Dear design office,

We make survey aircraft and sell them through some forty dealers. Their customers inspect roofs, fields and power lines, and keep asking for a light multi-rotor drone that stays up for an hour. We expect to sell 300 a year.

It must carry 1 kg and hover for 60 minutes with it. Ready to fly without payload it should weigh 3.25 kg, so 4.25 kg at take-off. For gusts we want full thrust of at least 1.8 times the take-off weight at nominal battery voltage. It cruises at 12 m/s, works in light rain and on 30 °C days, and must survive a level landing at 1 m/s. Payloads hang under the body and are up to 140 mm high. With the propellers off, it travels in a case of 620 x 620 x 350 mm inside.

The battery is settled: 14.8 V, 30 Ah, 90 A continuous, 2.1 kg, 199.6 x 88.2 x 76.6 mm, with its switch and charge lights on one end. The supplier will make contacts and recesses in its case to your drawing. Users change it by hand, without tools, and the switch must stay in reach. Dealers fit the autopilot, 54 x 39 x 17 mm and 39 g, and the radios. They must also be able to replace a damaged arm with hand tools and no soldering. We need a red lamp on the left and a green one on the right.

We aim at a works cost below 1,400 euros without battery, autopilot and radios, and have 10,000 euros for all tooling.

Our own shop mills, turns, bends sheet, welds and prints plastics. Nearby suppliers cast, forge, stamp, mould plastics and rubber, form sheet, lay up composites, anodise, grind, and assemble circuit boards.

Kind regards,
Head of product

**Design reasoning**

**An hour from 444 watt-hours**

The battery holds 14.8 V x 30 Ah = 444 Wh, so an hour leaves 440 W for everything. That decides the rotors first. At 4.25 kg each of four rotors lifts 10.4 N. An 18 in propeller (457 mm) needs 53 W for that in ideal flow; a 15 in one needs a fifth more. Six rotors would survive a motor failure, but to fit the travel case they could be only about 245 mm across, and would take half as much power again. Four 20 in propellers would save power, but they stretch the frame to about 605 mm, nearly the whole case, and make the arms 1.4 times as soft by length alone. I take four of 18 x 6.1 in, on a diagonal of 699 mm. Neighbouring discs clear by 37 mm.

Hover at 3,400 rpm takes 0.22 N m, or 78 W at the shaft. With about 22 W lost in each motor that makes 400 W, and the rest goes to electronics and leads. A 5004 motor of 400 rpm/V gives 0.024 N m/A: 0.29 N m continuously at 12 A, and 0.48 N m at 20 A. Full throttle, 22 N a rotor, needs 0.45 N m. Each controller holds its motor to 20 A, so all four stay at 80 A, under the battery's 90 A.

**Where the battery goes**

The battery is half the aircraft. On top it would take the sky from the satellite antenna; slung below it would take the payload's room. I put it in a cage between the arms, with its middle, seen from above, 1.7 mm from the rotors' centre. It slides in from the tail, and its switch and lights show at the nose, below the cover. Avionics lie on the deck above, under a canopy, and the payload hangs from four eyes below.

**A 43 N m knock at the cage**

Thrust puts only 6 N m on an arm's root. Landing rules. At 1 m/s a quarter of the mass meets an arm of about 34 N/mm: 1 m/s x √(1.06 kg x 34,000 N/m) = 190 N, and with the weight and a little margin I use 210 N. If the feet grip, it acts at the top of the leg, 204 mm from the middle of the root's screws, which gives 43 N m. But the 34 N/mm hold at the motor; at the leg's top the arm is stiffer and the blow harder, so force and moments must be calculated again before release.

The arm is a roll-wrapped carbon tube, 18 mm outside and 15 mm inside. The landing bends it with 34 N m at the end of the root's sleeve, 114 MPa, so stiffness sets its size. A 16 x 13 tube would be a third less stiff.

Each root is a 6061 socket that slips between two flanges of the cage side, 14 mm apart, with two M3 screws from above and two from below. The flanges' mid-planes are 17 mm apart, so 43 N m pulls 2.5 kN through each pair of screws. Folded sheet sides would need separate clamps for this. I mill each side from solid, with 3 mm flanges, a 0.7 mm web, and twin posts that lead the moment to floor and deck.

I estimate the arms' first modes from 68 Hz, above hover at 57 Hz. Full throttle is 80 Hz, so the rotors pass through them on the way up. How hard they shake there must still be worked out and measured. If it is too much, the arms need stiffer tubes, thicker and heavier, or the controllers must skip those speeds.

The legs are 4 mm carbon rods, splayed 17 degrees so that the feet stand under the motors. If the feet slide, the rods take up the blow by bending, with an estimated 6.2 N m at their upper ends. That is 300 MPa in the 6 mm peg at the top of the leg, too much for 6061, so this piece is 7075-T6.

**Heat in a closed pod**

A bought motor would save work, but the usual open bell lets rain in. I buy stator and magnets as a set, and turn a base and a closed bell round them. Vanes under the bell's top draw air in at slots in the lens below, past the controller, up through shelf and base, and out at the 0.8 mm seam. I expect about 0.35 l/s.

The shaft runs in two 4 x 9 x 4 flanged bearings, 12.6 mm apart, because the hub reaches down through shelf and controller. Two disc springs preload them with 30 N. In cruise the propeller rocks the pod by about 0.65 N m twice a turn, which is 52 N at each bearing. The mount's cup is 1 mm thick, growing to 2 mm at the neck, where this bends it.

The controller could sit in the body, but then three motor leads would run down each arm, away from the cooling air. In the pod it also carries the navigation lamp.

**One push to seat the battery**

The battery has 0.5 mm of room a side, taken up by foam pads. Two 4 mm pins key it before two blades enter its contacts. At the end two foam bumpers push it back with about 25 N against a latch tooth that bites 3 mm. The tooth's face is an arc about its pin, so this push can't open it. Once the user presses the battery forward, which frees the tooth, a finger lifts the tab with 5 to 9 N. Two guards keep knocks off it.

**What 10,000 euros of tooling allows**

Only the lens gets an injection mould: 1,200 a year, both colours from one tool. The canopy is vacuum-formed ASA over a single tool. Nose cover, cable strips and latch are printed in nylon powder. Floor, autopilot tray and antenna plate are laser-cut. The rest of the structural metal is milled or turned. Die-cast mounts would be cheaper each, but their tool would use up the money.

**Leads, building and repair**

Each tube hides two 16 AWG leads and a signal pair, with a slack coil. They run between the flanges to the nose. There each arm's power leads have their own 30 A plug on a distribution board, and its signal pair goes up to the autopilot. The 10.2 x 5.2 mm plug passes through mount, tube and root.

Sides are riveted to the floor, then the bulkhead goes in. Each arm is finished on the bench: tube bonded to root and mount, motor, controller, lens, leg. Rear arms go on first, since their leads lie behind the front roots. Then come the distribution board, nose cover, deck, avionics and canopy, and last the battery, the latch and the propellers.

**Check against the order**

- Mass 3.25 kg: missed. Frame 1,130 g, four rotors 248 g, latch 3 g and battery 2,100 g make 3.48 kg, 7% over. The stiff sides and arms cost part of that. The frame must lose 230 g, and what the longer arms and larger propellers named below add, by lighter materials: thinner sides or tubes would let the arms' modes sink to hover. Whether that saves enough must be worked out, and stiffness and landing strength again.
- Payload 1 kg within 4.25 kg at take-off: missed, that leaves 0.77 kg. With the full 1 kg it takes off at 4.48 kg. The lighter frame cures this too.
- 60 minutes: missed on paper. 440 W grows with mass to the power 1.5, to 476 W, and 444 Wh then last 56 minutes, with no reserve. To be flown. At 4.25 kg, 444 Wh / 440 W would give 60.5 minutes; a reserve needs the 20 in propellers, a tenth thriftier in ideal flow, on longer arms. They take 31 W off the four shafts' 312 W, for 65 minutes at most, so this too must be flown.
- Thrust 1.8 times: to be tested at 14.8 V. I calculate 88 N against 44 N, or 2.0. It falls as the battery empties.
- Landing at 1 m/s: to be tested. The tightest place is the outer root screws, with an estimated 1.4 kN each, which friction can't hold: at 1.8 N m an M3 clamps with some 3 kN, and a fifth of that is 0.6 kN. The roots need fitted pins, or a sum that shows the screws safe in shear and their holes in bearing.
- Cruise at 12 m/s: to be tested for fatigue at the mount's neck, once the stress there is known from the 0.65 N m.
- 30 °C: to be tested. I estimate 72 °C in the winding in loaded hover, and more with the 20 in propellers, which take a ninth more torque.
- Light rain: to be tested. Water can reach the distribution board through the nose, so it and the controllers are varnished, except at the contacts. If those get wet, the nose cover needs a baffle.
- Payload height 140 mm: met at rest, 158 mm under the eyes. To be tested in a landing on sliding feet, where the legs spread and use up much of the 18 mm to spare. That drop needs a closer sum first, and thicker rods if the payload would touch.
- Case: met, 554 x 554 x 315 mm. The longer arms make it about 605 mm square, which still goes in.
- Battery change by hand, switch in reach: met.
- Arm change without soldering: met, though a rear arm comes off only after the front one on its side. A controller alone must be unsoldered. A blown arm fuse is changed with its distribution board, by screws and plugs.
- Autopilot 54 x 39 x 17 mm: met, with 10 mm above it for leads.
- Lamps: met, red left and green right.
- Works cost and tooling: not costed, so neither 1,400 nor 10,000 euros is shown to suffice; quotes must settle both before release. The single mould, the printed and formed covers, and roots and tubes that serve both hands all help.

Two more weak spots come with the layout. A chafed lead could start a fire: the controller's current limit lies beyond it, and the battery's own protection must let 90 A pass. So the distribution board has a 25 A fuse for each arm, between the controller's 20 A and the plug's 30 A. And the loss of one motor, by a blown fuse too, brings the aircraft down. A fall could kill, so a label on the canopy forbids flight over people, and the manual must too. The danger stays open: the buyer has to say whether roof inspectors can keep to that, or a parachute must be added, with its mass.

**Too heavy, and short of the hour**

The model that follows has neither the lighter frame nor the 20 in propellers on longer arms. Both hold up its release, for the payload and the hour.

design.py (build123d, millimetres) builds the pieces and their assembly, and ends with product, the parts list, where each made piece names the folder of its shop programs. Its other words: bodies: what moves as one, the first standing still; joins: how the copies of a body hold; joints: a tree, each at 0 in the pose drawn; after: joints that move first; holds_by: the pair that keeps a setting, or hand, or load; stops: copies that meet at the end of a range; springs: their two ends; cables: drawn only; order: each copy with the way it comes from, and how far; show: about six seconds of the product at work; comes_out: pulls right out; bends: pressed aside as the other moves; carries: the load of its use; yearly: how many are made in a year; spec: the ratings, loads, sizes and flows of such a product; drives: what moves each axis; tools: tool points with their payload; balances: it walks, flies, swims or balances. Part 1 of 3:

FILE: design.py
"""The nose is at -x, the red lamps at -y."""
from functools import cache
from math import cos, hypot, pi, radians, sin, sqrt, tan

from build123d import *


# ---- Layout
WHEELBASE = 699
MOTOR_XY = WHEELBASE / 2 / sqrt(2)
ARM_Z, ARM_ANGLE, ROOT_Y = 210.5, 46, 48
ARM_SIN, ARM_COS = sin(radians(ARM_ANGLE)), cos(radians(ARM_ANGLE))
ARM_L = (MOTOR_XY - ROOT_Y) / ARM_SIN
ROOT_X = MOTOR_XY - ARM_L * ARM_COS
ARMS = {"front right": (-1, 1), "rear right": (1, 1), "rear left": (1, -1), "front left": (-1, -1)}
PROP_ANGLES = (42, -42, 42, -42)
M2, M25, M3 = 2, 2.5, 3
M2_CLEAR, M25_CLEAR, M3_CLEAR = 2.2, 2.7, 3.2
CORNER_R = 2

# ---- Cage sides: x along the body, heights from their underside, depths outward from the bay
BAY_Y, SIDE_Z, SIDE_H = 44.6, 171, 77.5
SIDE_FRONT, SIDE_NOSE, SIDE_REAR, SIDE_TAIL = -97, -107, 88, 96
WEB_T, RIB_DEPTH, RIB_W, POST_W = 0.7, 3, 2, 3
POST_X, TWIN_W, TWIN_SLOT = 64.5, 6.6, 2.6
LIP_T, LIP_DEPTH, RAIL_H, RAIL_DEPTH = 2, 7.8, 4, 5
ARM_H, FLANGE_GAP, FLANGE_T = ARM_Z - SIDE_Z, 14, 3
FLANGE_LOW, FLANGE_HIGH = ARM_H - FLANGE_GAP / 2 - FLANGE_T, ARM_H + FLANGE_GAP / 2 + FLANGE_T
LOBE_DEPTH, DUCT_DEPTH, LOBE_XS, TAB_X, STEP_RUN = 17.5, 8, (51, 77), 13, 2.5
WAIST_DEPTH = 15.5  # deep enough to hold the arms in the rotors' plane
WAIST_EDGE = [(TAB_X, LOBE_DEPTH), (TAB_X + STEP_RUN, WAIST_DEPTH), (LOBE_XS[0] - STEP_RUN, WAIST_DEPTH), *[(x, LOBE_DEPTH) for x in LOBE_XS]]
FLANGE_EDGE = [(-86, DUCT_DEPTH), *[(-x, depth) for x, depth in reversed(WAIST_EDGE)], *WAIST_EDGE, (SIDE_REAR, RIB_DEPTH)]
GUSSET_H, GUSSET_DEPTH = 7, 17
POST_DEPTH, POST_FLATS, POST_FOOT, MOUTH_FLARE = 10.4, (6, 14), (6.5, 4.5), 2
HOOK_X, HOOK_W, HOOK_DROP, HOOK_T, HOOK_TIP_R, EYE_W = 29, 28, 14.5, 3, 3.5, 17
POP_D, POP_HOLE, BIG_POP_D, BIG_POP_HOLE = 3.2, 3.3, 4, 4.1  # ISO 15977
RIVET_Y, RIVET_XS = 48, [s * POST_X + side * 8.5 for s in (-1, 1) for side in (-1, 1)]
BULKHEAD_T, BULKHEAD_SCREW_ZS = 4, (226, 243)
SNAP_X, SNAP_DEPTH, SNAP_HOLE = 27, 9.5, 2.5
STRIP_L, STRIP_DEPTH, STRIP_RIB, STRIP_WALL = 86, 11.5, 1.5, 0.9
SNAP_BARB, SNAP_ARM, SNAP_SLIT = 0.7, 10, 0.7

# ---- Floor and battery
FLOOR_T, FLOOR_RAIL_Y, FLOOR_BAR, FLOOR_BAYS = 1.52, 39.5, 3.2, 4
FLOOR_END, TAIL_BAR, SPINE_Y = 92, 7, 20
FLOOR_Z = SIDE_Z - FLOOR_T
GUIDE_L, GUIDE_W, GUIDE_T, GUIDE_Y = 182, 4, 0.38, 41
PACK_L, PACK_W, PACK_H, PACK_X = 199.6, 88.2, 76.6, -101.5
PACK_Z = SIDE_Z + GUIDE_T
LIGHT_Z, LIGHT_Y, LIGHT_PITCH, LIGHT_SIZE, BUTTON_Y, BUTTON_D = 182, 6, 7, (5.5, 2.8), -14.5, 8
BLADE_PITCH, BLADE_SIZE, POST_D = 11, (1.5, 8, 8), 3.2
BLADE_SLOT, CONTACT_T, CONTACT_LINE, CONTACT_SPREAD = (4.6, 9.5, 16), 0.6, 3, 0.35
FINGERS, FINGER_L, FINGER_SLIT = 4, 11, 0.4
PACK_LEAD, OVERTRAVEL = (5, 2.5), 1.2
KEY_PIN, KEY_X, KEY_SLOT = (4, 16), 15, (4.2, 5.4)  # ISO 2338
BUMPER, BUMPER_X, BUMPER_SEAT = (11, 19, 6), 26.5, 3
PACK_PAD, SIDE_PAD, TOP_PAD_XS = (20, 8, 0.75), (72, 235), (-POST_X, POST_X)

# ---- Battery latch, about its pin
LATCH_X, LATCH_W, LATCH_TURN, LATCH_PIN, TAB_L = 78, 16, 11, (2, 24), 17
LATCH_ROOF = LATCH_PIN[0] / 2
LATCH_Z = FLOOR_Z - LATCH_ROOF
TOOTH_R, TOOTH_BITE, TOOTH_LEAN, TOE_L = 20.5, 3, 12, 24
SPRING_X, SPRING_SEAT, SPRING_D, SPRING_WIRE, SPRING_FREE, SPRING_COILS = 10.5, -5, 5.5, 0.6, 8.3, 3
STUD, BRACKET_T, BRIDGE_T, GUARD_W, GUARD_DROP = (9, 15.5), 2.4, 1.5, 3.4, 7.3

# ---- Deck
DECK_Z, DECK_T, DECK_SKIN, DECK_RIB = SIDE_Z + SIDE_H, 3, 0.6, 2
DECK_SCREW_Y = BAY_Y + RAIL_DEPTH / 2
DECK_RIB_XS, DECK_RIB_Y, DECK_RAIL = (-97, -POST_X, -32, 32, POST_X), 21, (44.8, 49.4)
GROMMET_X, GROMMET_YS, GROMMET_BORE, GROMMET_HOLE, GROMMET_LIP = -111.8, (37.5, 0, -37.5), 8, 10, (13, 1.5)
DECK_HOLES, DECK_HOLE_D = [(x, y) for x in (-86, 53) for y in (-10, 10)], 3.2
DECK_SLOTS, DECK_SLOT = [(-101.5, y) for y in (-31, 31)], (6, 15)
TRAY_HOLES, TRAY_SIZE, TRAY_T = (2 * DECK_RIB_XS[3], 2 * DECK_RIB_Y), (71, 49), 1.21

# ---- Canopy: height, then a quarter of the outline from the end to the waist
CANOPY_X, CANOPY_WALL, CANOPY_CORNER = -9.5, 1.2, 2.5
CANOPY_ROWS = [(DECK_Z, [(120, 42.9), (80.2, 66.2), (59.7, 66.2), (52.7, 58.2)]),
               (261.5, [(119.3, 42.5), (80, 65.5), (60, 65.5), (53, 57.5)]),
               (282.7, [(102.2, 31), (76, 46.3), (58.5, 46.3), (55.5, 45.5)]),
               (284, [(100.2, 29.8), (75.4, 44.3), (58.5, 44.3), (55.5, 43.5)])]
CANOPY_TOP = CANOPY_ROWS[-1][0]
CANOPY_SCREW_Z, CANOPY_SCREW_XS = 255.8, (CANOPY_X - 35, CANOPY_X + 35)
SKIRT_Y, SKIRT_LEAN = CANOPY_ROWS[0][1][-1][1], 0.7 / 13  # draft
DECK_SCREW_XS = (-POST_X, *CANOPY_SCREW_XS, POST_X)
LUG_W, LUG_FOOT, LUG_T, LUG_H = 7, 1.5, 4, 7.5
PORT_Z, PORT_R, PORT_X, PORT_EDGE, PORT_HOLE = 268.5, 10, 110, 1.5, 12.2
ANTENNA_X, ANTENNA_D, ANTENNA_H, SMA_D, SMA_HOLE = 58, 14, 31, 6.35, 6.5  # SMA, 1/4-36
JACK_THREAD, JACK_TAIL, JACK_NUT, JACK_FLAT, DOUBLER_D = 10.5, 7, (8, 1.8), 2.7, 30
JACK_Z = CANOPY_TOP - CANOPY_WALL - TRAY_T
LABEL, LABEL_X = (60, 25, 0.2), -30

# ---- Nose
COVER_X, COVER_Y, COVER_Z, COVER_WALL = -119.5, 45, 210.5, 1
PDB_SIZE, PDB_TOP, PDB_Z, PDB_HOLES, PDB_GAP, BOARD_T = (44, 33.5), 13, 233.5, (14, 16), 2.5, 1.6
SPACER_D, LEG_PLAY, PLUG_BODY = 4, 0.3, (19, 11)
ARM_FUSE, ARM_FUSE_GRID = (10.1, 3.1, 3.1), (12.6, 7.7)  # between the battery's posts, the screws and the arm sockets
XT30_X, XT30_YS = 14, (5.75, -8.75)
XT30_PITCH, XT30_LEG, XT30_ANCHOR, XT30_ANCHOR_D = 5, 1.6, (5, 5.5), 0.7  # AMASS XT30PW-F, from its legs
XT30_BODY, XT30_NOSE, XT30_H = (-1.75, 8.05, 9.9), (6, 8.84, 3.8), 5.2
XT30_PLUG, XT30_CUP = (9.5, 10.2), (2.8, 3)  # AMASS XT30U-M
PAYLOAD_Y, PAYLOAD_PITCH, PAYLOAD_LEG, PAYLOAD_PEG = -12.4, 3, 1.02, (2.35, 4.32, 3)  # Molex 43650-0400, from its legs
PAYLOAD_BODY, PAYLOAD_MOUTH = (15.65, 9.9, 4.4), 8.92
AUX_PADS, LINK_PADS = ((-3.3, 10.5), (-1.1, 10.5)), ((1.1, 10.5), (3.3, 10.5))

# ---- Arm: lengths along it from where its axis leaves the cage
TUBE_D, SLEEVE_D, ROOT_D, ROOT_L = 18, 20, 21, 56
TUBE_BORE, BOND, ROOT_SEAT, ROOT_TIP = 15, 0.1, 28, -6
WIRE_BORE, WIRE_BORE_FROM, ROOT_SLOT, ROOT_SLOT_R = 12.5, 21.5, (6, 12.2), 2.8  # passes the arm's XT30 plug
ROOT_FLATS, ROOT_SCREW_Y, ROOT_SCREW_OFF = FLANGE_GAP - 0.04, 57.7, 5.4
ROOT_SCREWS = [((ROOT_SCREW_Y - ROOT_Y - v * ARM_COS) / ARM_SIN, v) for v in (ROOT_SCREW_OFF, -ROOT_SCREW_OFF)]
ROOT_POCKETS, ROOT_POCKET_H, ROOT_POCKET_FLOOR = ((-2, 5.5), (11.5, 23)), 8.5, 7.3
TOE_GAP, TOE_R = 2, 3
ROOT_POP = ROOT_SEAT + 6.5  # a rivet in the flank behind the flanges backs up the bond

# ---- Motor pod: x outward along the arm, z from the mount's lower rim
POD_Z, POD_D, POD_WALL, MOUNT_H = 210.5, 60, 1, 11.4
SOCKET_Z, SOCKET_MOUTH, SOCKET_END, SOCKET_POP, NECK_R = ARM_Z - POD_Z, -64, -42, -50, 5
NECK_CONE = POD_D / 2 + 0.1
NECK_WALL, LENS_REBATE = 2, 1.3  # the cup's wall at the neck, above the lens's lip
SHELF_LOW, SHELF_TOP, HUB_D = 10.1, MOUNT_H, 12  # flush with the rim, so that rain in the seam runs off
WIRE_Z, WIRE_SLOT = 3.9, (12.7, 6.35)  # passes the arm's XT30 plug
WIRE_STEP, WIRE_DROP = -33, 1.5  # the slot steps down toward the tube, so that the plug drops into its bore
ESC_Z, ESC_D, ESC_HOLE, ESC_SCREW = 7.9, 55, 13, (14.5, 18)
STACK_R, STACK_BOSS, MOTOR_PCD, STANDOFF = 18.5, 5, 25, (4, 8, 5)
PHASE_R, PHASE_ANGLES, PHASE_PIN, PHASE_CUP, PHASE_SOCKET = 23, (-25, 0, 25), (2, 4.5), (2.6, 3), (2.8, 3.5)
LEAD_R, LEAD_ANGLE, LEAD_NOTCH, BUSH_HOLE, BUSH_BORE, BUSH_FLANGE = 23.3, 111.5, 5.2, 5.8, 4.2, (7.2, 0.5)
POWER_PAD, SIGNAL_PAD = (-18, 5.5), (-20.5, 0)
LENS_H, LENS_R, LENS_FOOT_R, LENS_WALL, LENS_LIP, LENS_WELL = 10, 28.85, 24, 1.3, 0.8, 5.4
INLETS, INLET, INLET_PITCH, SHELF_SPOKE, WASHER, LENS_SCREW_L = 5, (22, 2.4), 4.5, 6.4, (5, 0.3), 6
TUBE_L = ARM_L + SOCKET_END - ROOT_SEAT

# ---- Motor, size 5004, 24 slots and 28 magnets
STATOR_D, STATOR_H, STATOR_BORE, STATOR_Z, SLOTS, COIL_H = 50, 4, 31, 14.1, 24, 7.4
MAGNETS, MAGNET_T, AIR_GAP, RING_D, RING_H = 28, 2, 0.3, 57.4, 5
RING_Z = STATOR_Z + (STATOR_H - RING_H) / 2
WINDING_LOW, BELL_NOSE = STATOR_Z + (STATOR_H - COIL_H) / 2, RING_Z + RING_H
STATOR_SEAT, STATOR_KEY, KEYWAY_W = (STATOR_BORE - 0.04) / 2, (1, 3.1), 3.3
BEARING_BORE, BEARING_D, BEARING_W, BEARING_INNER, BEARING_FLANGE = 4, 9, 4, 5.6, (10.3, 1)  # F684ZZ
BALL_CIRCLE, BALL_D, SHIM_T = 6.4, 1.6, 0.3
DISC_D, DISC_BORE, DISC_T, DISC_FREE, DISC_H = 8, 4.2, 0.2, 0.45, 0.35  # DIN 2093 C 8
BEARING_LOW, BEARING_TOP = 1, BELL_NOSE - 2 * DISC_H - SHIM_T
BEARING_SEAT = BEARING_D - 0.015  # N7
HUB_END, HUB_TOP = BEARING_LOW + BEARING_FLANGE[1], BEARING_TOP - BEARING_FLANGE[1]
BASE_D, BASE_HUB, BASE_RECESS, BASE_RIM, BASE_SPOKE = 33, 15, 11, 1.2, 5.4
BELL_Z, BELL_TOP, BELL_T, BELL_BOSS, BELL_PAD, PROP_Z = 12.2, 22, 0.8, 18, 20.3, 25
VANES, VANE_W = 10, 1.2
SHAFT_SLIP, SHAFT_PRESS, SHAFT_COLLAR, COLLAR_H, SHAFT_END = 3.99, 4.02, 5.5, 1, -1.5
CLIP_GROOVE, CLIP_T = 3.2, 0.6  # DIN 6799

# ---- Propeller 18 x 6.1: radius, leading and trailing edge across, their heights, thickness
PROP_HUB_T, PROP_SCREWS = 4, 12
BLADE_ROWS = [(11, 10, -10, 0, 0, 4.6), (22, 10, -10, 0, 0, 4.4), (34, 11, -14.5, 0.3, -2.8, 4), (48, 12.5, -23.5, 1.2, -8.3, 3.6),
              (62, 13.5, -28.5, 2, -11.3, 3.3), (78, 14.3, -29, 2.7, -10.8, 3), (100, 14.7, -27, 3.2, -7.3, 2.7),
              (125, 14.7, -23.3, 3.3, -4.2, 2.4), (150, 14.4, -19.3, 3.2, -2.3, 2.1), (175, 13.8, -15, 3.1, -1, 1.8),
              (197, 13.2, -11, 3, 0, 1.5), (212, 12.4, -8.3, 3, 0.6, 1.3), (221, 10, -6.6, 2.8, 0.8, 1.1),
              (226, 5.5, -5.7, 2.3, 1, 0.9), (228.5, -1, -5.2, 1.6, 1.1, 0.6)]
PLATE_SIZE, PLATE_H, PLATE_EDGE, PLATE_SINK = (26, 14), 4.5, 3, (6, 3)

# ---- Leg: lengths along it from its cross screw
LEG_ANGLE, LEG_PIVOT_Z, FOOT_OUT = 17, 196, 0.5
LEG_PIVOT = (FOOT_OUT - LEG_PIVOT_Z * tan(radians(LEG_ANGLE)), LEG_PIVOT_Z - POD_Z)
BOSS_L, BOSS_END, BOSS_CUT = 11.3, -7, (1.5, -15)
BOSS_W, BOSS_R = 12, 4
PEG_D, PEG_PLAY, PEG_TIP, PEG_HOLE_END, ROD_TOP = 6, 0.03, 2.5, 2.9, -9
SHOULDER_D, FERRULE_D, FERRULE_END = 8.6, 6, -22.5
ROD_D, ROD_L, FOOT_D, FOOT_L = 4, 192, 5.4, 21
FOOT_BORE = 3.6
FOOT_CENTRE = -(LEG_PIVOT_Z - FOOT_D / 2) / cos(radians(LEG_ANGLE))

# ---- Avionics: place on the deck and size
AUTOPILOT, AUTOPILOT_PAD, UNIT_PAD = (54, 39, 17), (48, 34, 3), (20, 14, 1)
UNITS = {"Satellite receiver": ((48, 0), (24, 32, 7)), "Radio receiver": ((-48, 33), (26, 17, 7)),
         "Telemetry radio": ((48, -33), (27, 18, 8)), "Video transmitter": ((48, 33), (27, 18, 8)),
         "Power module": ((-81, 0), (26, 22, 9))}
COAX_SPOTS = {"Satellite receiver": [(6, -10)], "Radio receiver": [(-5, 4), (5, -4)], "Telemetry radio": [(0, -4)],
              "Video transmitter": [(0, 4)]}
RECEIVER_ANTENNA, TELEMETRY_ANTENNA, VIDEO_ANTENNA = (30, 8, 0.3), (79, 10, 0.3), (20, 8, 0.3)

LOW = (Align.CENTER, Align.CENTER, Align.MIN)
HIGH = (Align.CENTER, Align.CENTER, Align.MAX)


# ---------------------------------------------------------------- Sketch helpers
def outline(points):
    """A face on the XY plane with these corners."""
    face = Face(Wire.make_polygon([(x, y, 0) for x, y in points]))
    return face if face.normal_at().Z > 0 else -face


def box_face(x0, x1, y0, y1):
    return outline([(x0, y0), (x1, y0), (x1, y1), (x0, y1)])


def inset(points, amount):
    """The corners of an anticlockwise outline, with every edge moved inward."""
    corners = []
    for a, b, c in zip(points[-1:] + points, points, points[1:] + points[:1]):
        u, v = (Vector(b) - Vector(a)).normalized(), (Vector(c) - Vector(b)).normalized()
        move = (u + v) * (amount / (1 + u.dot(v)))
        corners.append((b[0] - move.Y, b[1] + move.X))
    return corners


def rounded(face, radius=CORNER_R):
    return face.fillet_2d(radius, face.vertices())


def bar(a, b, width):
    side = (Vector(b) - Vector(a)).normalized().cross(Vector(0, 0, width / 2))
    return outline([(p.X, p.Y) for p in (Vector(a) + side, Vector(b) + side, Vector(b) - side, Vector(a) - side)])


def braced(x0, x1, y0, y1, rising, rib):
    """The two triangular pockets beside the diagonal rib of one bay."""
    a, b = ((x0, y0), (x1, y1)) if rising else ((x0, y1), (x1, y0))
    way = (Vector(b) - Vector(a)).normalized() * rib
    brace = bar(Vector(a) - way, Vector(b) + way, rib)
    return [rounded(face) for face in Sketch([box_face(x0, x1, y0, y1)]).cut(brace).faces()]


def turned(profile, axis=Axis.Z):
    """A solid of revolution from (radius, height) corners; about X they are (length, radius)."""
    return Solid.revolve(Plane.XZ * outline(profile), 360, axis)


def polar(radius, angle):
    return radius * cos(radians(angle)), radius * sin(radians(angle))


def ring(outer, inner, height):
    with BuildPart() as part:
        Cylinder(outer / 2, height, align=LOW)
        Hole(inner / 2)
    return part.part


def slab(length, width, height, radius=CORNER_R):
    with BuildPart() as part:
        with BuildSketch():
            RectangleRounded(length, width, radius)
        extrude(amount=height)
    return part.part


def grid(size):
    return [(i * size[0] / 2, j * size[1] / 2) for i in (-1, 1) for j in (-1, 1)]


STACK = [polar(STACK_R, a) for a in (90, -90)]
ESC_SCREWS = [(ESC_SCREW[0], s * ESC_SCREW[1]) for s in (1, -1)]
MOTOR_SCREWS = [polar(MOTOR_PCD / 2, a) for a in (45, 135, 225, 315)]
PHASES, LEAD_SPOT = [polar(PHASE_R, a) for a in PHASE_ANGLES], polar(LEAD_R, LEAD_ANGLE)
ROOT_SCREW_XS = [s * (ROOT_X + u * ARM_COS - v * ARM_SIN) for s in (-1, 1) for u, v in ROOT_SCREWS]
STUDS = [(LATCH_X + STUD[0], s * STUD[1]) for s in (1, -1)]
STOP_X = PACK_X - OVERTRAVEL
BULKHEAD_X = STOP_X - BULKHEAD_T / 2


# ---------------------------------------------------------------- Cage
def side_pockets():
    inner, outer, mid, rear = POST_X - TWIN_W / 2, POST_X + TWIN_W / 2, POST_W / 2, SIDE_REAR - POST_W
    low, high = (LIP_T, FLANGE_LOW), (FLANGE_HIGH, SIDE_H - RAIL_H)
    bays = [(SIDE_FRONT + POST_W, -outer, *low, True), (-inner, -mid, *low, False), (mid, inner, *low, True), (outer, rear, *low, False),
            (SIDE_NOSE + 2 * POST_W, -outer, *high, False), (-inner, -mid, *high, True), (mid, inner, *high, False), (outer, rear, *high, True)]
    return [face for bay in bays for face in braced(*bay, RIB_W)]


def twin_post(x, low, high):
    """The plan of a post between two ledges, into which it runs with the cutter's radius."""
    half = TWIN_W / 2 + CORNER_R
    beside = [rounded(box_face(x + s * TWIN_W / 2, x + s * 3 * half, low, high)) for s in (-1, 1)]
    return Sketch([box_face(x - half, x + half, low, high)]).cut(*beside).face()


def twin_slot(x, low, high):
    return rounded(box_face(x - TWIN_SLOT / 2, x + TWIN_SLOT / 2, low, high), TWIN_SLOT / 2 - 0.05)


def flange_profile(start):
    return [(start, 0), (start, DUCT_DEPTH), *FLANGE_EDGE, (SIDE_REAR, 0)]


GUSSET = [(FLANGE_HIGH, 0), (FLANGE_HIGH, GUSSET_DEPTH), (FLANGE_HIGH + GUSSET_H, POST_DEPTH), (FLANGE_HIGH + GUSSET_H, 0)]
POST_SLOPES = [[(LIP_T, POST_FOOT[1]), (LIP_T + POST_FOOT[0], POST_FOOT[1]), (FLANGE_LOW - POST_FLATS[0], POST_DEPTH)],
               [(SIDE_H - RAIL_H, RAIL_DEPTH), (FLANGE_HIGH + POST_FLATS[1], POST_DEPTH)]]
FLANGES = ((SIDE_FRONT, FLANGE_LOW), (SIDE_NOSE, FLANGE_HIGH - FLANGE_T))


@cache
def make_left_side():
    """Ribbed side of the battery bay with its two arm flanges and two payload hooks.

    The flanges take the arms' moments in the rotors' plane, and the twin posts lead the upright ones to floor and deck.
    That gives 34 N/mm at a motor both ways, so the arms' first modes, from 68 Hz, lie a fifth above hover at 50 to 57 Hz.
    A landing at 1 m/s, 210 N a leg, puts 206 MPa at most into it.
    """
    step = FLANGE_HIGH - FLANGE_T
    with BuildPart() as side:
        with BuildSketch():
            Polygon((SIDE_FRONT, 0), (SIDE_TAIL, 0), (SIDE_TAIL, LIP_T), (SIDE_REAR, LIP_T + 5), (SIDE_REAR, SIDE_H),
                    (SIDE_NOSE, SIDE_H), (SIDE_NOSE, step), (SIDE_FRONT, step), align=None)
        extrude(amount=RIB_DEPTH)
        channel = box_face(SIDE_FRONT, SIDE_REAR, FLANGE_LOW + FLANGE_T, step)
        extrude([Pos(0, 0, WEB_T) * f for f in side_pockets() + [channel]], RIB_DEPTH, dir=(0, 0, 1), mode=Mode.SUBTRACT)
        extrude(box_face(SIDE_FRONT, SIDE_TAIL, 0, LIP_T), LIP_DEPTH)
        extrude(box_face(SIDE_NOSE + 2 * POST_W, SIDE_REAR, SIDE_H - RAIL_H, SIDE_H), RAIL_DEPTH)
        for start, height in FLANGES:
            extrude(Plane.XZ.offset(-height) * outline(flange_profile(start)), FLANGE_T, dir=(0, 1, 0))
        for x in (-POST_X, POST_X):
            extrude([twin_post(x, LIP_T, FLANGE_LOW), twin_post(x, FLANGE_HIGH, SIDE_H - RAIL_H)], POST_DEPTH, dir=(0, 0, 1))
            for slope in POST_SLOPES:
                extrude(Plane.YZ.offset(x) * outline([*slope, (slope[0][0], POST_DEPTH)]), TWIN_W, both=True, mode=Mode.SUBTRACT)
            slots = [twin_slot(x, LIP_T, FLANGE_LOW - 1), twin_slot(x, FLANGE_HIGH + GUSSET_H + 1, SIDE_H - RAIL_H)]
            extrude([Pos(0, 0, WEB_T) * slot for slot in slots], POST_DEPTH, dir=(0, 0, 1), mode=Mode.SUBTRACT)
            extrude(Plane.YZ.offset(x) * outline(GUSSET), TWIN_SLOT / 2, both=True)
        mouth = [(SIDE_REAR - MOUTH_FLARE, 0), (SIDE_REAR, MOUTH_FLARE), (SIDE_TAIL, MOUTH_FLARE), (SIDE_TAIL, 0)]
        extrude(Plane.XZ * outline(mouth), SIDE_H, dir=(0, 1, 0), mode=Mode.SUBTRACT)
        with BuildSketch(Plane.XY.offset(LIP_DEPTH - HOOK_T)) as hooks:
            with Locations((-HOOK_X, 0), (HOOK_X, 0)):
                Polygon((-HOOK_W / 2, 0), (0, -HOOK_DROP), (HOOK_W / 2, 0), align=None)
            fillet(hooks.vertices().group_by(Axis.Y)[0], HOOK_TIP_R)
            with Locations((-HOOK_X, -FLOOR_T), (HOOK_X, -FLOOR_T)):
                add(rounded(outline([(-EYE_W / 2, 0), (0, -EYE_W / 2), (EYE_W / 2, 0)]), 1.7), mode=Mode.SUBTRACT)
        extrude(amount=HOOK_T)
        with BuildSketch(Plane.XZ.offset(-FLANGE_LOW)):
            with Locations(*[(x, ROOT_SCREW_Y - BAY_Y) for x in ROOT_SCREW_XS]):
                Circle(M3_CLEAR / 2)
            with Locations((-SNAP_X, SNAP_DEPTH), (SNAP_X, SNAP_DEPTH)):
                Circle(SNAP_HOLE / 2)
        extrude(amount=FLANGE_LOW - FLANGE_HIGH, mode=Mode.SUBTRACT)
        with BuildSketch(Plane.XZ):
            with Locations(*[(x, RIVET_Y - BAY_Y) for x in RIVET_XS]):
                Circle(POP_HOLE / 2)
        extrude(amount=-LIP_T, mode=Mode.SUBTRACT)
        with BuildSketch(Plane.XZ.offset(-SIDE_H)):
            with Locations(*[(x, DECK_SCREW_Y - BAY_Y) for x in DECK_SCREW_XS]):
                Circle(M2 / 2)
        extrude(amount=RAIL_H + 2, mode=Mode.SUBTRACT)
        with Locations(*[(BULKHEAD_X, z - SIDE_Z) for z in BULKHEAD_SCREW_ZS]):
            Hole(M2_CLEAR / 2)
    return side.part


def make_right_side():
    left = make_left_side()
    with BuildPart() as side:
        add(mirror(left, Plane.XY, mode=Mode.PRIVATE))
    return side.part


def make_floor():
    """Lattice under the battery, riveted to the sides' lips."""
    edge, bay = BAY_Y + LIP_DEPTH, (SIDE_TAIL - SIDE_FRONT - FLOOR_BAR) / FLOOR_BAYS
    with BuildPart() as floor:
        with BuildSketch():
            add(rounded(box_face(SIDE_FRONT, SIDE_TAIL, -edge, edge), 1))
            add(rounded(box_face(FLOOR_END, SIDE_TAIL + TAIL_BAR, -BAY_Y - MOUTH_FLARE, BAY_Y + MOUTH_FLARE)), mode=Mode.SUBTRACT)
            with Locations(*grid((2 * HOOK_X, 2 * edge))):
                RectangleRounded(HOOK_W + 1, 2 * HOOK_T + 0.6, 0.5, mode=Mode.SUBTRACT)
            with BuildSketch(mode=Mode.SUBTRACT) as windows:
                for k in range(FLOOR_BAYS):
                    x0, x1 = SIDE_FRONT + FLOOR_BAR + k * bay, SIDE_FRONT + (k + 1) * bay
                    if k < FLOOR_BAYS - 1:
                        tip, base = (x0, x1) if k % 2 == 0 else (x1, x0)
                        add(box_face(x0, x1, -FLOOR_RAIL_Y, FLOOR_RAIL_Y))
                        for s in (-1, 1):
                            add(bar((tip, 0), (base, s * FLOOR_RAIL_Y), FLOOR_BAR), mode=Mode.SUBTRACT)
                        with Locations((tip, 0), (base, FLOOR_RAIL_Y), (base, -FLOOR_RAIL_Y)):
                            Circle(FLOOR_BAR / 2, mode=Mode.SUBTRACT)
                    else:
                        add([box_face(x0, FLOOR_END - TAIL_BAR, s * SPINE_Y, s * FLOOR_RAIL_Y) for s in (-1, 1)])
                        add(box_face(LATCH_X - TOOTH_R - 0.6, LATCH_X + 4, -LATCH_W / 2 - 1, LATCH_W / 2 + 1))
                fillet(windows.vertices(), 1.2)
            with Locations(*[(x, s * RIVET_Y) for x in RIVET_XS for s in (-1, 1)]):
                Circle(POP_HOLE / 2, mode=Mode.SUBTRACT)
            with Locations(*STUDS):
                Circle(M25 / 2, mode=Mode.SUBTRACT)
        extrude(amount=FLOOR_T)
    return floor.part


def make_battery_guide():
    return slab(GUIDE_L, GUIDE_W, GUIDE_T, 1.5)


def make_pack_pad():
    """Film-faced foam, squeezed by a third between the pack and its bay."""
    return slab(*PACK_PAD)


def make_pack_bumper():
    """Foam, squeezed by 30%: the two hold the pack against the latch's tooth with about 25 N."""
    return slab(*BUMPER)


BULKHEAD_H, BULKHEAD_TAP, KEY_HOLE = 26, 10, KEY_PIN[0] - 0.02
KEYS, BUMPERS = [(-KEY_X, 0), (KEY_X, 0)], [(-BUMPER_X, 0), (BUMPER_X, 0)]


def make_bulkhead():
    """Ties the sides together, stops and keys the battery, and carries the distribution board; z points to the nose."""
    with BuildPart() as bulkhead:
        with BuildSketch():
            Rectangle(2 * BAY_Y, BULKHEAD_H)
            RectangleRounded(PLUG_BODY[0] + 0.4, PLUG_BODY[1] + 0.4, CORNER_R, mode=Mode.SUBTRACT)
            with Locations(*grid((2 * KEY_X, PDB_HOLES[1]))):
                RectangleRounded(8, 7, CORNER_R, mode=Mode.SUBTRACT)
            with Locations(*[(s * 38.5, sum(BULKHEAD_SCREW_ZS) / 2 - PDB_Z) for s in (-1, 1)]):
                RectangleRounded(8, 11, CORNER_R, mode=Mode.SUBTRACT)
            with Locations(*grid(PDB_HOLES)):
                Circle(M2 / 2, mode=Mode.SUBTRACT)
            with Locations(*KEYS):
                Circle(KEY_HOLE / 2, mode=Mode.SUBTRACT)
        extrude(amount=BULKHEAD_T)
        with BuildSketch(), Locations(*BUMPERS):
            RectangleRounded(BUMPER[0] + 1, BUMPER[1] + 1, CORNER_R)
        extrude(amount=BUMPER_SEAT, mode=Mode.SUBTRACT)
        for s in (-1, 1):
            with Locations(*[Location((s * BAY_Y, z - PDB_Z, BULKHEAD_T / 2), (0, s * 90, 0)) for z in BULKHEAD_SCREW_ZS]):
                Cylinder(M2 / 2, BULKHEAD_TAP, align=HIGH, mode=Mode.SUBTRACT)
    return bulkhead.part


def canopy_plan(quarter):
    half = quarter + [(-x, y) for x, y in reversed(quarter)]
    return [(CANOPY_X + x, y) for x, y in half + [(x, -y) for x, y in reversed(half)]]


def make_deck():
    """Ribbed roof of the bay; its open side loops fill the canopy's rim."""
    edge = inset(canopy_plan(CANOPY_ROWS[0][1]), CANOPY_WALL + 0.6)
    within = Sketch([outline(inset(edge, DECK_RIB))])
    xs = (-200, *DECK_RIB_XS, 200)
    ys = (-DECK_RAIL[0] - DECK_RIB / 2, -DECK_RIB_Y, DECK_RIB_Y, DECK_RAIL[0] + DECK_RIB / 2)
    bays = [box_face(a + DECK_RIB / 2, b - DECK_RIB / 2, c + DECK_RIB / 2, d - DECK_RIB / 2)
            for a, b in zip(xs, xs[1:]) for c, d in zip(ys, ys[1:])]
    loops = [(-200, -POST_X - 12), (-POST_X - 10, -POST_X - 1), (CANOPY_SCREW_XS[0] + 5, -1), (1, CANOPY_SCREW_XS[1] - 5),
             (POST_X - 14, POST_X - 1), (POST_X + 1, 200)]
    with BuildPart() as deck:
        extrude(rounded(outline(edge)), DECK_T)
        with BuildSketch(Plane.XY.offset(DECK_SKIN)) as pockets:
            add(bays)
            add(within, mode=Mode.INTERSECT)
            with Locations(*grid(TRAY_HOLES)):
                Circle(3.2, mode=Mode.SUBTRACT)
            fillet(pockets.vertices(), CORNER_R)
        extrude(amount=DECK_T, mode=Mode.SUBTRACT)
        with BuildSketch() as windows:
            add([box_face(a, b, s * DECK_RAIL[1], s * 100) for a, b in loops for s in (-1, 1)])
            add(within, mode=Mode.INTERSECT)
            fillet(windows.vertices(), 1.7)
            with Locations(*[(GROMMET_X, y) for y in GROMMET_YS]):
                Circle(GROMMET_HOLE / 2)
            with Locations(*DECK_SLOTS):
                RectangleRounded(*DECK_SLOT, CORNER_R)
        extrude(amount=DECK_T, mode=Mode.SUBTRACT)
        with Locations(*[(x, s * DECK_SCREW_Y) for x in DECK_SCREW_XS for s in (-1, 1)]):
            Hole(M2_CLEAR / 2)
        with Locations(*grid(TRAY_HOLES)):
            Hole(M2 / 2)
        with Locations(*DECK_HOLES):
            Hole(DECK_HOLE_D / 2)
    return deck.part


def make_grommet():
    d, lip = GROMMET_LIP
    with BuildPart() as grommet:
        with Locations((0, 0, -lip)):
            Cylinder(d / 2, DECK_SKIN + 2 * lip, align=LOW)
        Hole(GROMMET_BORE / 2)
        fillet(grommet.edges().filter_by(GeomType.CIRCLE), 1)
        add(ring(d + 1, GROMMET_HOLE, DECK_SKIN), mode=Mode.SUBTRACT)
    return grommet.part


def skirt_y(z):
    return SKIRT_Y - (z - DECK_Z) * SKIRT_LEAN


LUG_REACH, LUG_HEEL = skirt_y(DECK_Z + DECK_T) - CANOPY_WALL - DECK_SCREW_Y, 2.5
LUG_SCREW_Z = CANOPY_SCREW_Z - DECK_Z - DECK_T


def make_canopy_lug():
    with BuildPart() as lug:
        with BuildSketch(Plane.YZ) as profile:
            Polygon((-LUG_HEEL, 0), (LUG_REACH, 0), (LUG_REACH - LUG_H * SKIRT_LEAN, LUG_H), (LUG_REACH - LUG_T, LUG_H),
                    (LUG_REACH - LUG_T, LUG_FOOT), (-LUG_HEEL, LUG_FOOT), align=None)
            fillet(profile.vertices().sort_by_distance((LUG_REACH - LUG_T, LUG_FOOT, 0))[0], CORNER_R)
        extrude(amount=LUG_W / 2, both=True)
        Hole(M2_CLEAR / 2)
        with Locations(Location((0, LUG_REACH, LUG_SCREW_Z), (-90, 0, 0))):
            Cylinder(M25 / 2, LUG_T + CORNER_R, align=HIGH, mode=Mode.SUBTRACT)
    return lug.part


def make_cable_strip():
    """Snaps between the flanges over the rear arm's leads; z points outward."""
    half, r = FLANGE_GAP / 2 - 0.2, SNAP_HOLE / 2 - 0.05
    with BuildPart() as barb:
        Cylinder(r, SNAP_BARB, align=LOW)
        split(bisect_by=Plane((0, -r, 0), z_dir=(0, -SNAP_BARB, 1.5 * r)), keep=Keep.BOTTOM)
    with BuildPart() as strip:
        extrude(Pos(0, 0, WEB_T) * box_face(-STRIP_L / 2, STRIP_L / 2, -half, half), STRIP_DEPTH - WEB_T)
        with BuildSketch(Plane.XY.offset(STRIP_DEPTH)), GridLocations(2 * TAB_X - STRIP_RIB, 0, 2, 1):
            Rectangle(STRIP_RIB, 2 * half)
        extrude(amount=LOBE_DEPTH - 0.5 - STRIP_DEPTH)
        room = half - STRIP_WALL
        extrude(box_face(-STRIP_L, STRIP_L, -room, room), STRIP_DEPTH - STRIP_WALL, mode=Mode.SUBTRACT)
        for e, s in grid((2, 2)):
            foot, tip, under = e * (SNAP_X - SNAP_ARM), e * (SNAP_X + r + 0.2), SNAP_DEPTH - r - 0.2
            slit = box_face(foot, tip + e * SNAP_SLIT, s * (room - SNAP_SLIT), s * half)
            extrude(Pos(0, 0, under - SNAP_SLIT) * slit, STRIP_DEPTH, mode=Mode.SUBTRACT)
            extrude(Pos(0, 0, under) * box_face(foot, tip, s * room, s * half), STRIP_DEPTH - under)
            with Locations(Plane((e * SNAP_X, s * half, SNAP_DEPTH), x_dir=(-s, 0, 0), z_dir=(0, s, 0))):
                add(barb.part)
    return strip.part


EAR_Y = BAY_Y + RIB_DEPTH


def make_nose_cover():
    """Covers the distribution board; its two tongues lie between the flanges over the arm leads."""
    def plan(quarter, end):
        return outline([*quarter, (end, quarter[-1][1]), (end, -quarter[-1][1]), *[(x, -y) for x, y in reversed(quarter)]])

    w, duct_y = COVER_WALL, BAY_Y + DUCT_DEPTH
    channel = (ARM_Z - FLANGE_GAP / 2 + 0.2, ARM_Z + FLANGE_GAP / 2 - 0.2)
    with BuildPart() as cover:
        extrude(Pos(0, 0, COVER_Z) * plan([(COVER_X, COVER_Y), (COVER_X + 7, EAR_Y + w)], SIDE_NOSE - 0.2), DECK_Z - 0.2 - COVER_Z)
        extrude(Pos(0, 0, COVER_Z) * plan([(COVER_X + 2, COVER_Y), (SIDE_NOSE - 3, duct_y)], SIDE_FRONT - 0.2), channel[1] - COVER_Z)
        for s in (-1, 1):
            with BuildSketch(Plane.XZ.offset(s * EAR_Y)):
                with Locations((BULKHEAD_X - 1.5, BULKHEAD_SCREW_ZS[0])):
                    RectangleRounded(9, 8, 2)
                with Locations((BULKHEAD_X, BULKHEAD_SCREW_ZS[0])):
                    Circle(M2_CLEAR / 2, mode=Mode.SUBTRACT)
            extrude(amount=s * w)
            extrude(Pos(0, 0, channel[0]) * box_face(SIDE_FRONT - 1, -76, s * (duct_y - w), s * duct_y), channel[1] - channel[0])
        extrude(Pos(0, 0, COVER_Z + w) * plan([(COVER_X + w, COVER_Y - 0.6), (COVER_X + 7.3, EAR_Y)], SIDE_FRONT), SIDE_H, mode=Mode.SUBTRACT)
        extrude(Pos(0, 0, COVER_Z + w) * plan([(COVER_X + 3.5, COVER_Y - 0.6), (SIDE_NOSE - 2.6, duct_y - w)], SIDE_FRONT),
                channel[1] - COVER_Z - 2 * w, mode=Mode.SUBTRACT)
        extrude(Pos(0, 0, COVER_Z + w) * box_face(SIDE_NOSE - 0.2, SIDE_FRONT, w - duct_y, duct_y - w), channel[1] - COVER_Z - w, mode=Mode.SUBTRACT)
        extrude(box_face(STOP_X - 0.3, 0, -BAY_Y, BAY_Y), DECK_Z, mode=Mode.SUBTRACT)
        payload_window = box_face(COVER_X + w, STOP_X - BULKHEAD_T - PDB_GAP - 1, -PAYLOAD_BODY[0] / 2, PAYLOAD_BODY[0] / 2)
        extrude(rounded(payload_window, 1), COVER_Z + w, mode=Mode.SUBTRACT)
        with BuildSketch(Plane.XZ):
            with Locations((COVER_X + 4.8, 232)):
                SlotOverall(5.5, 2)
        extrude(amount=duct_y, both=True, mode=Mode.SUBTRACT)
    return cover.part


# ---------------------------------------------------------------- Canopy
def canopy_levels(wall):
    """Height and corners of each row of the canopy, so far inside its skin."""
    lean = radians(40)
    drops = (wall * 3, wall * 0.35, wall * 0.7, wall)
    insets = (wall * (1 - 3 * SKIRT_LEAN), wall, wall * (1 / cos(lean) - 0.7 * tan(lean)), wall * 0.3)
    return [(z - drop, inset(canopy_plan(quarter), move)) for (z, quarter), drop, move in zip(CANOPY_ROWS, drops, insets)]


def canopy_facet(k):
    """The middle of the inside of the k-th sloping facet, counted from the tail's right corner; z points into the room."""
    (a, b), (c, d) = [[Vector(*corner, z) for corner in corners[k:k + 2]] for z, corners in canopy_levels(CANOPY_WALL)[1:3]]
    return Plane((a + b + c + d) / 4, x_dir=b - a, z_dir=(c + d - a - b).cross(b - a)).location


def canopy_body(wall=0.0):
    """The canopy's outside, or with a wall the room inside it, which runs out below."""
    sections = [Pos(0, 0, z) * rounded(outline(corners), CANOPY_CORNER) for z, corners in canopy_levels(wall)]
    with BuildPart() as port_boss:
        with BuildSketch(Plane.YZ.offset(PORT_X - wall)):
            with Locations((0, PORT_Z)):
                Circle(PORT_R - wall)
                Rectangle(2 * (PORT_R - wall), PORT_R, align=(Align.CENTER, Align.MAX))
        extrude(amount=-2 * PORT_R)
        fillet(port_boss.faces().sort_by(Axis.X)[-1].edges(), PORT_EDGE - wall)
    with BuildPart() as body:
        loft(sections, ruled=True)
        add(port_boss.part)
    return body.part


def make_canopy():
    outside, room = canopy_body(), canopy_body(CANOPY_WALL)
    with BuildPart() as canopy:
        add(outside)
        add(room, mode=Mode.SUBTRACT)
        with Locations(*[Location((x, 0, CANOPY_SCREW_Z), (90, 0, 0)) for x in CANOPY_SCREW_XS]):
            Hole(M25_CLEAR / 2)
        with Locations((ANTENNA_X, 0, CANOPY_TOP)):
            Hole(SMA_HOLE / 2, 5)
        with Locations(Location((PORT_X, 0, PORT_Z), (0, 90, 0))):
            Hole(PORT_HOLE / 2, 4)
    return canopy.part


def make_antenna():
    with BuildPart() as antenna:
        Cylinder(ANTENNA_D / 2, ANTENNA_H, align=LOW)
        fillet(antenna.edges().sort_by(Axis.Z)[-1], 0.8)
        Cylinder(5.2, 2.2, align=LOW, mode=Mode.SUBTRACT)
        Cylinder(SMA_D / 2, 8.5, align=LOW, mode=Mode.SUBTRACT)
    return antenna.part


def make_antenna_jack():
    with BuildPart() as jack:
        with BuildSketch():
            RegularPolygon(4, 6, major_radius=False)
        extrude(amount=-2)
        Cylinder(SMA_D / 2, JACK_THREAD, align=LOW)
        extrude(box_face(JACK_FLAT, SMA_D, -SMA_D, SMA_D), JACK_THREAD, mode=Mode.SUBTRACT)
        Cylinder(1.6, JACK_TAIL, align=HIGH)
    return jack.part

def make_antenna_plate():
    """Spreads a knock on the antenna over the thin canopy; its D-hole keeps the jack from turning."""
    with BuildPart() as plate:
        with BuildSketch():
            Circle(DOUBLER_D / 2)
            Circle(SMA_HOLE / 2, mode=Mode.SUBTRACT)
            add(box_face(JACK_FLAT + 0.1, SMA_D, -SMA_D, SMA_D))
        extrude(amount=TRAY_T)
    return plate.part


COAX_NOSE, COAX_BODY = (2.4, 2.5), (3.6, 4)  # MMCX


def make_antenna_plug():
    with BuildPart() as plug:
        Cylinder(COAX_BODY[0] / 2, COAX_BODY[1], align=LOW)
        Cylinder(COAX_NOSE[0] / 2 + 0.02, COAX_NOSE[1], align=HIGH)
    return plug.part


def make_tail_camera():
    # The camera behind the round port
    with BuildPart() as camera:
        Cylinder(7.5, 13, align=HIGH)
        Cylinder(6, 6.5, align=LOW)
    return camera.part


def make_camera_ring():
    with BuildPart() as hood:
        Cylinder(PORT_R - 1, 6.5, align=LOW)
        fillet(hood.edges().sort_by(Axis.Z)[-1], 2.5)
        Hole(6)
    return hood.part


# ---------------------------------------------------------------- Battery and latch
LIGHTS = [LIGHT_Y + (k - 1.5) * LIGHT_PITCH for k in range(4)]
PACK_FACE = Plane((PACK_X, 0, 0), x_dir=(0, -1, 0), z_dir=(-1, 0, 0))
BLADES = [(s * BLADE_PITCH / 2, PDB_Z) for s in (-1, 1)]
TOOTH_TOP = PACK_Z - LATCH_Z + TOOTH_BITE


def make_battery():
    """Its upper front edge, which the nose cover hides, is a lead-in; the key slots take it one way round only."""
    top, (run, drop) = PACK_Z + PACK_H, PACK_LEAD
    # The notch's front wall is a tangent to the tooth's arc
    wall = [((z * sin(radians(TOOTH_LEAN)) - TOOTH_R - 0.02) / cos(radians(TOOTH_LEAN)), z) for z in (0, TOOTH_TOP + 0.6)]
    with BuildPart() as pack:
        with Locations((PACK_X + PACK_L / 2, 0, PACK_Z)):
            Box(PACK_L, PACK_W, PACK_H, align=LOW)
        fillet(pack.edges(), 1)
        extrude(Plane.XZ * outline([(PACK_X, top - drop), (PACK_X + run, top), (PACK_X, top)]), PACK_W, both=True, mode=Mode.SUBTRACT)
        with BuildSketch(PACK_FACE):
            with Locations(*[(-y, LIGHT_Z) for y in LIGHTS]):
                SlotOverall(*LIGHT_SIZE, rotation=90)
            with Locations((-BUTTON_Y, LIGHT_Z)):
                Circle(BUTTON_D / 2)
        extrude(amount=-1, mode=Mode.SUBTRACT)
        with Locations(PACK_FACE), Locations(*BLADES):
            Box(*BLADE_SLOT, align=HIGH, mode=Mode.SUBTRACT)
        with BuildSketch(PACK_FACE), Locations(*[(x, PDB_Z) for x, _ in KEYS]):
            SlotOverall(KEY_SLOT[1], KEY_SLOT[0], rotation=90)
        extrude(amount=BULKHEAD_T - KEY_PIN[1] - 0.5, mode=Mode.SUBTRACT)
        with BuildSketch(PACK_FACE), Locations(*[(x, PDB_Z) for x, _ in KEYS]):
            SlotOverall(KEY_SLOT[1] + 2, KEY_SLOT[0] + 2, rotation=90)
        extrude(amount=-1.5, taper=40, mode=Mode.SUBTRACT)
        notch = Pos(LATCH_X, 0, LATCH_Z) * (Plane.XZ * outline([*wall, (-6, wall[1][1]), (-6, 0)]))
        extrude(notch, LATCH_W / 2 + 1, both=True, mode=Mode.SUBTRACT)
    return pack.part


def make_pack_contact():
    """A tulip of eight fingers in the pack's slot, drawn free: the blade spreads each by 0.35 mm, with 3.1 N at 340 MPa.

    With the pack at the end of its keys' play the lighter fingers keep 2.2 N. About 0.12 milliohm: 0.8 W at 80 A, 0.1 W in hover.
    """
    half, depth, t, foot = BLADE_SLOT[0] / 2, BLADE_SLOT[2], CONTACT_T, -CONTACT_LINE - FINGER_L
    finger = [(half - t, t - depth), (half - t, foot), (BLADE_SIZE[0] / 2 - CONTACT_SPREAD, -CONTACT_LINE), (BLADE_SIZE[0] / 2 + 0.2, -1)]
    side = [*finger, *[(x + t, z) for x, z in finger[:0:-1]], (half, -depth)]
    with BuildPart() as contact:
        extrude(Plane.XZ * outline(side + [(-x, z) for x, z in reversed(side)]), BLADE_SIZE[1] / 2, both=True)
        with Locations((0, 0, foot)), GridLocations(0, (BLADE_SIZE[1] + FINGER_SLIT) / FINGERS, 1, FINGERS - 1):
            Box(2 * BLADE_SLOT[0], FINGER_SLIT, depth, align=LOW, mode=Mode.SUBTRACT)
    return contact.part


def make_charge_light():
    with BuildPart() as light:
        with BuildSketch(Plane.XY.offset(-1)):
            SlotOverall(*LIGHT_SIZE, rotation=90)
        extrude(amount=1.2)
    return light.part


def make_power_button():
    with BuildPart() as button:
        with Locations((0, 0, -1)):
            Cylinder(BUTTON_D / 2, 1.8, align=LOW)
        fillet(button.edges().sort_by(Axis.Z)[-1], 0.6)
    return button.part


def make_latch():
    """A rocker: 5 to 9 N up on its tab draw the tooth out of the battery; its toe rests under the floor.

    The tooth's face is an arc about the pin, so the pack's push doesn't open it and it drops in as soon as the pack is home.
    """
    heel = [tuple(Vector(x, LATCH_ROOF - BRIDGE_T).rotate(Axis.Z, -LATCH_TURN))[:2] for x in (6.8, 4.8)]
    under, hub = SPRING_SEAT - 1, 2.4
    body = [(-TOE_L, LATCH_ROOF), (-TOE_L, -0.8), (-4, -2.4), (7, under), (TAB_L, under), (TAB_L, under + 1.4), *heel,
            (3.2, -0.8), (hub, 1.2), (1, hub), (-8.5, hub), (-8.5, LATCH_ROOF)]
    tooth = [(-TOE_L, LATCH_ROOF), (-8.5, LATCH_ROOF), (-8.5, hub), (2.2 - TOOTH_R, TOOTH_TOP), (-TOE_L, TOOTH_TOP)]
    with BuildPart() as latch:
        with BuildSketch(Plane.XZ):
            add(outline(tooth))
            Circle(TOOTH_R, mode=Mode.INTERSECT)
            add(outline(body))
            Circle(LATCH_PIN[0] / 2 + 0.12, mode=Mode.SUBTRACT)
        extrude(amount=LATCH_W / 2, both=True)
        with Locations((SPRING_X, 0, SPRING_SEAT)):
            Cylinder(SPRING_D / 2 + 0.4, -SPRING_SEAT, align=LOW, mode=Mode.SUBTRACT)
    return latch.part


def make_latch_bracket():
    """Traps the pin under the floor, guards the tab between two horns, and ramps the pack up into its bay."""
    gap, half, end, tail = LATCH_W / 2 + 0.3, STUD[1] + 3.5, FLOOR_END - LATCH_X + 0.2, SIDE_TAIL - LATCH_X
    low, ramp = LATCH_ROOF - BRACKET_T, SIDE_Z - LATCH_Z + 0.1
    plate = [(4, LATCH_ROOF), (4, low), (tail, low), (tail, 0), (end + 0.6, ramp), (end, ramp), (end, LATCH_ROOF)]
    horn = [(-3.5, LATCH_ROOF), (-3.5, -2.6), (7, -GUARD_DROP), (tail, -GUARD_DROP), (tail, 2 - GUARD_DROP), (10, -3.4), (8, low), (8, LATCH_ROOF)]
    with BuildPart() as bracket:
        extrude(Plane.XZ * outline(plate), half, both=True)
        extrude(Plane.XZ * outline(horn), gap + GUARD_W, both=True)
        extrude(Pos(0, 0, LATCH_ROOF) * rounded(box_face(-3.5, 8, -half, half), 1.5), -BRACKET_T)
        with Locations(Rot(90, 0, 0)):
            Cylinder(2.6, LATCH_PIN[1])
        extrude(Pos(0, 0, LATCH_ROOF) * box_face(-5, 5, -half, half), 5, mode=Mode.SUBTRACT)
        extrude(Pos(0, 0, LATCH_ROOF - BRIDGE_T) * box_face(-5, tail, -gap, gap), -10, mode=Mode.SUBTRACT)
        extrude(box_face(-5, 4.5, -gap, gap), 10, both=True, mode=Mode.SUBTRACT)
        with BuildSketch(Plane.XZ), Locations((0, LATCH_ROOF)):
            SlotOverall(2 * LATCH_PIN[0] + BOND, LATCH_PIN[0] + BOND, rotation=90)
        extrude(amount=half, both=True, mode=Mode.SUBTRACT)
        with Locations((SPRING_X, 0)):
            Hole(SPRING_D / 2 + 0.4)
        with Locations(*[(STUD[0], s * STUD[1]) for s in (-1, 1)]):
            Hole(M25_CLEAR / 2 + 0.1)
    return bracket.part


def make_latch_spring():
    return ring(SPRING_D, SPRING_D - 2 * SPRING_WIRE, LATCH_ROOF - SPRING_SEAT)


# ---------------------------------------------------------------- Arm
ROOT_WALL = Rot(0, 0, -ARM_ANGLE)  # x along the cage side, y out of it
ROOT_SHOULDER = BAY_Y + LOBE_DEPTH - ROOT_Y
ROOT_SOCKET = [((TUBE_D + BOND) / 2 + 0.3, ROOT_L), ((TUBE_D + BOND) / 2, ROOT_L - 0.3), ((TUBE_D + BOND) / 2, ROOT_SEAT)]
TOE_V = -ROOT_SLOT[0] / 2 - TOE_R
TOE_U = (TOE_GAP + TOE_R - TOE_V * ARM_COS) / ARM_SIN


def root_fork():
    """The plan of the leads' way out of the root: straight on for a rear arm, and round the shortened toe for a front arm."""
    half = ROOT_SLOT[0] / 2
    with BuildSketch() as fork:
        add(box_face(-ROOT_D, TOE_U, -ROOT_D, half))
        with Locations((TOE_U, 0)):
            Circle(half)
        add(ROOT_WALL * box_face(0, 40, -20, TOE_GAP))
        toe = [(TOE_U, TOE_V), (TOE_U - ROOT_D * ARM_SIN, TOE_V - ROOT_D * ARM_COS), (TOE_U + ROOT_D, -2 * ROOT_D)]
        add(Sketch([outline(toe)]) & ROOT_WALL * box_face(-40, 40, TOE_GAP, 40), mode=Mode.SUBTRACT)
        with Locations((TOE_U, TOE_V)):
            Circle(TOE_R, mode=Mode.SUBTRACT)
    return fork.sketch


def make_arm_root():
    """Along x. It is the same above and below, so turned over it serves the other hand.

    Its sleeve encloses 28 mm of the tube. The screws stand in whole threads beside the cable slot."""
    r = ROOT_D / 2
    fork = root_fork()
    with BuildPart() as root:
        add(turned([(ROOT_TIP, 0), (ROOT_TIP, r), (ROOT_L - 0.3, r), (ROOT_L, r - 0.3), *[(u, radius) for radius, u in ROOT_SOCKET],
                    (ROOT_SEAT, WIRE_BORE / 2), (WIRE_BORE_FROM, WIRE_BORE / 2), (WIRE_BORE_FROM, 0)], Axis.X))
        extrude(ROOT_WALL * box_face(-40, 40, -20, 0), r, both=True, mode=Mode.SUBTRACT)
        for s in (-1, 1):
            extrude(Pos(0, 0, s * ROOT_FLATS / 2) * ROOT_WALL * box_face(-40, 40, -20, ROOT_SHOULDER), s * r, mode=Mode.SUBTRACT)
        with BuildSketch(Plane.YZ.offset(ROOT_TIP)):
            RectangleRounded(*ROOT_SLOT, ROOT_SLOT_R)
        extrude(amount=WIRE_BORE_FROM - ROOT_TIP, mode=Mode.SUBTRACT)
        extrude(fork, r, both=True, mode=Mode.SUBTRACT)
        with BuildSketch(Plane.XZ.offset(-ROOT_POCKET_FLOOR)):
            for a, b in ROOT_POCKETS:
                with Locations(((a + b) / 2, 0)):
                    RectangleRounded(b - a, ROOT_POCKET_H, CORNER_R)
        extrude(amount=-r, mode=Mode.SUBTRACT)
        with Locations(*ROOT_SCREWS):
            Hole(M3 / 2)
        with Locations(Location((ROOT_POP, 0, 0), (90, 0, 0))):
            Cylinder(POP_HOLE / 2, ROOT_D, align=LOW, mode=Mode.SUBTRACT)
    return root.part


def make_arm_tube():
    """Turned half round about its axis, it serves the other hand."""
    with BuildPart() as tube:
        add(turned([(0, TUBE_BORE / 2), (0, TUBE_D / 2), (TUBE_L, TUBE_D / 2), (TUBE_L, TUBE_BORE / 2)], Axis.X))
        chamfer(tube.edges().filter_by(GeomType.CIRCLE), 0.3)
        with Locations(Location((ROOT_POP - ROOT_SEAT, 0, 0), (90, 0, 0))):
            Cylinder(POP_HOLE / 2, TUBE_D, align=LOW, mode=Mode.SUBTRACT)
        with Locations(Location((TUBE_L + SOCKET_POP - SOCKET_END, 0, 0), (90, 0, 0))):
            Hole(BIG_POP_HOLE / 2)
    return tube.part


def blind_rivet(d, grip):
    """ISO 15977, as set."""
    r, bulb = d / 2, 0.64 * d
    with BuildPart() as rivet:
        add(turned([(r / 2, 0.28 * d), (1.25 * r, 0.235 * d), (d, 0.15), (d, 0), (r, 0), (r, -grip),
                    (bulb, -grip), (bulb, -grip - 1), (r - 0.1, -grip - 1.8), (r / 2, -grip - 1.8)]))
    return rivet.part


def spoked_windows(spoke):
    """The four windows round the motor's hub; the first lies over the transistors."""
    with BuildSketch() as windows:
        Circle(STATOR_SEAT - BASE_RIM)
        Circle(BASE_HUB / 2, mode=Mode.SUBTRACT)
        for angle in (45, 135):
            Rectangle(BASE_D, spoke, rotation=angle, mode=Mode.SUBTRACT)
        fillet(windows.vertices(), CORNER_R)
    return windows.faces().sort_by(Axis.X, reverse=True)


def boss_end(x):
    """Height of the leg boss's end face, which is square to the leg."""
    return LEG_PIVOT[1] + BOSS_END / cos(radians(LEG_ANGLE)) + (x - LEG_PIVOT[0]) * tan(radians(LEG_ANGLE))


LEG_AXIS = Location((LEG_PIVOT[0], 0, LEG_PIVOT[1]), (0, -LEG_ANGLE, 0))
BOSS_PROFILE = [(SOCKET_MOUTH, BOSS_CUT[1]), *[(x, boss_end(x)) for x in (SOCKET_MOUTH + BOSS_CUT[0], SOCKET_MOUTH + BOSS_L)]]
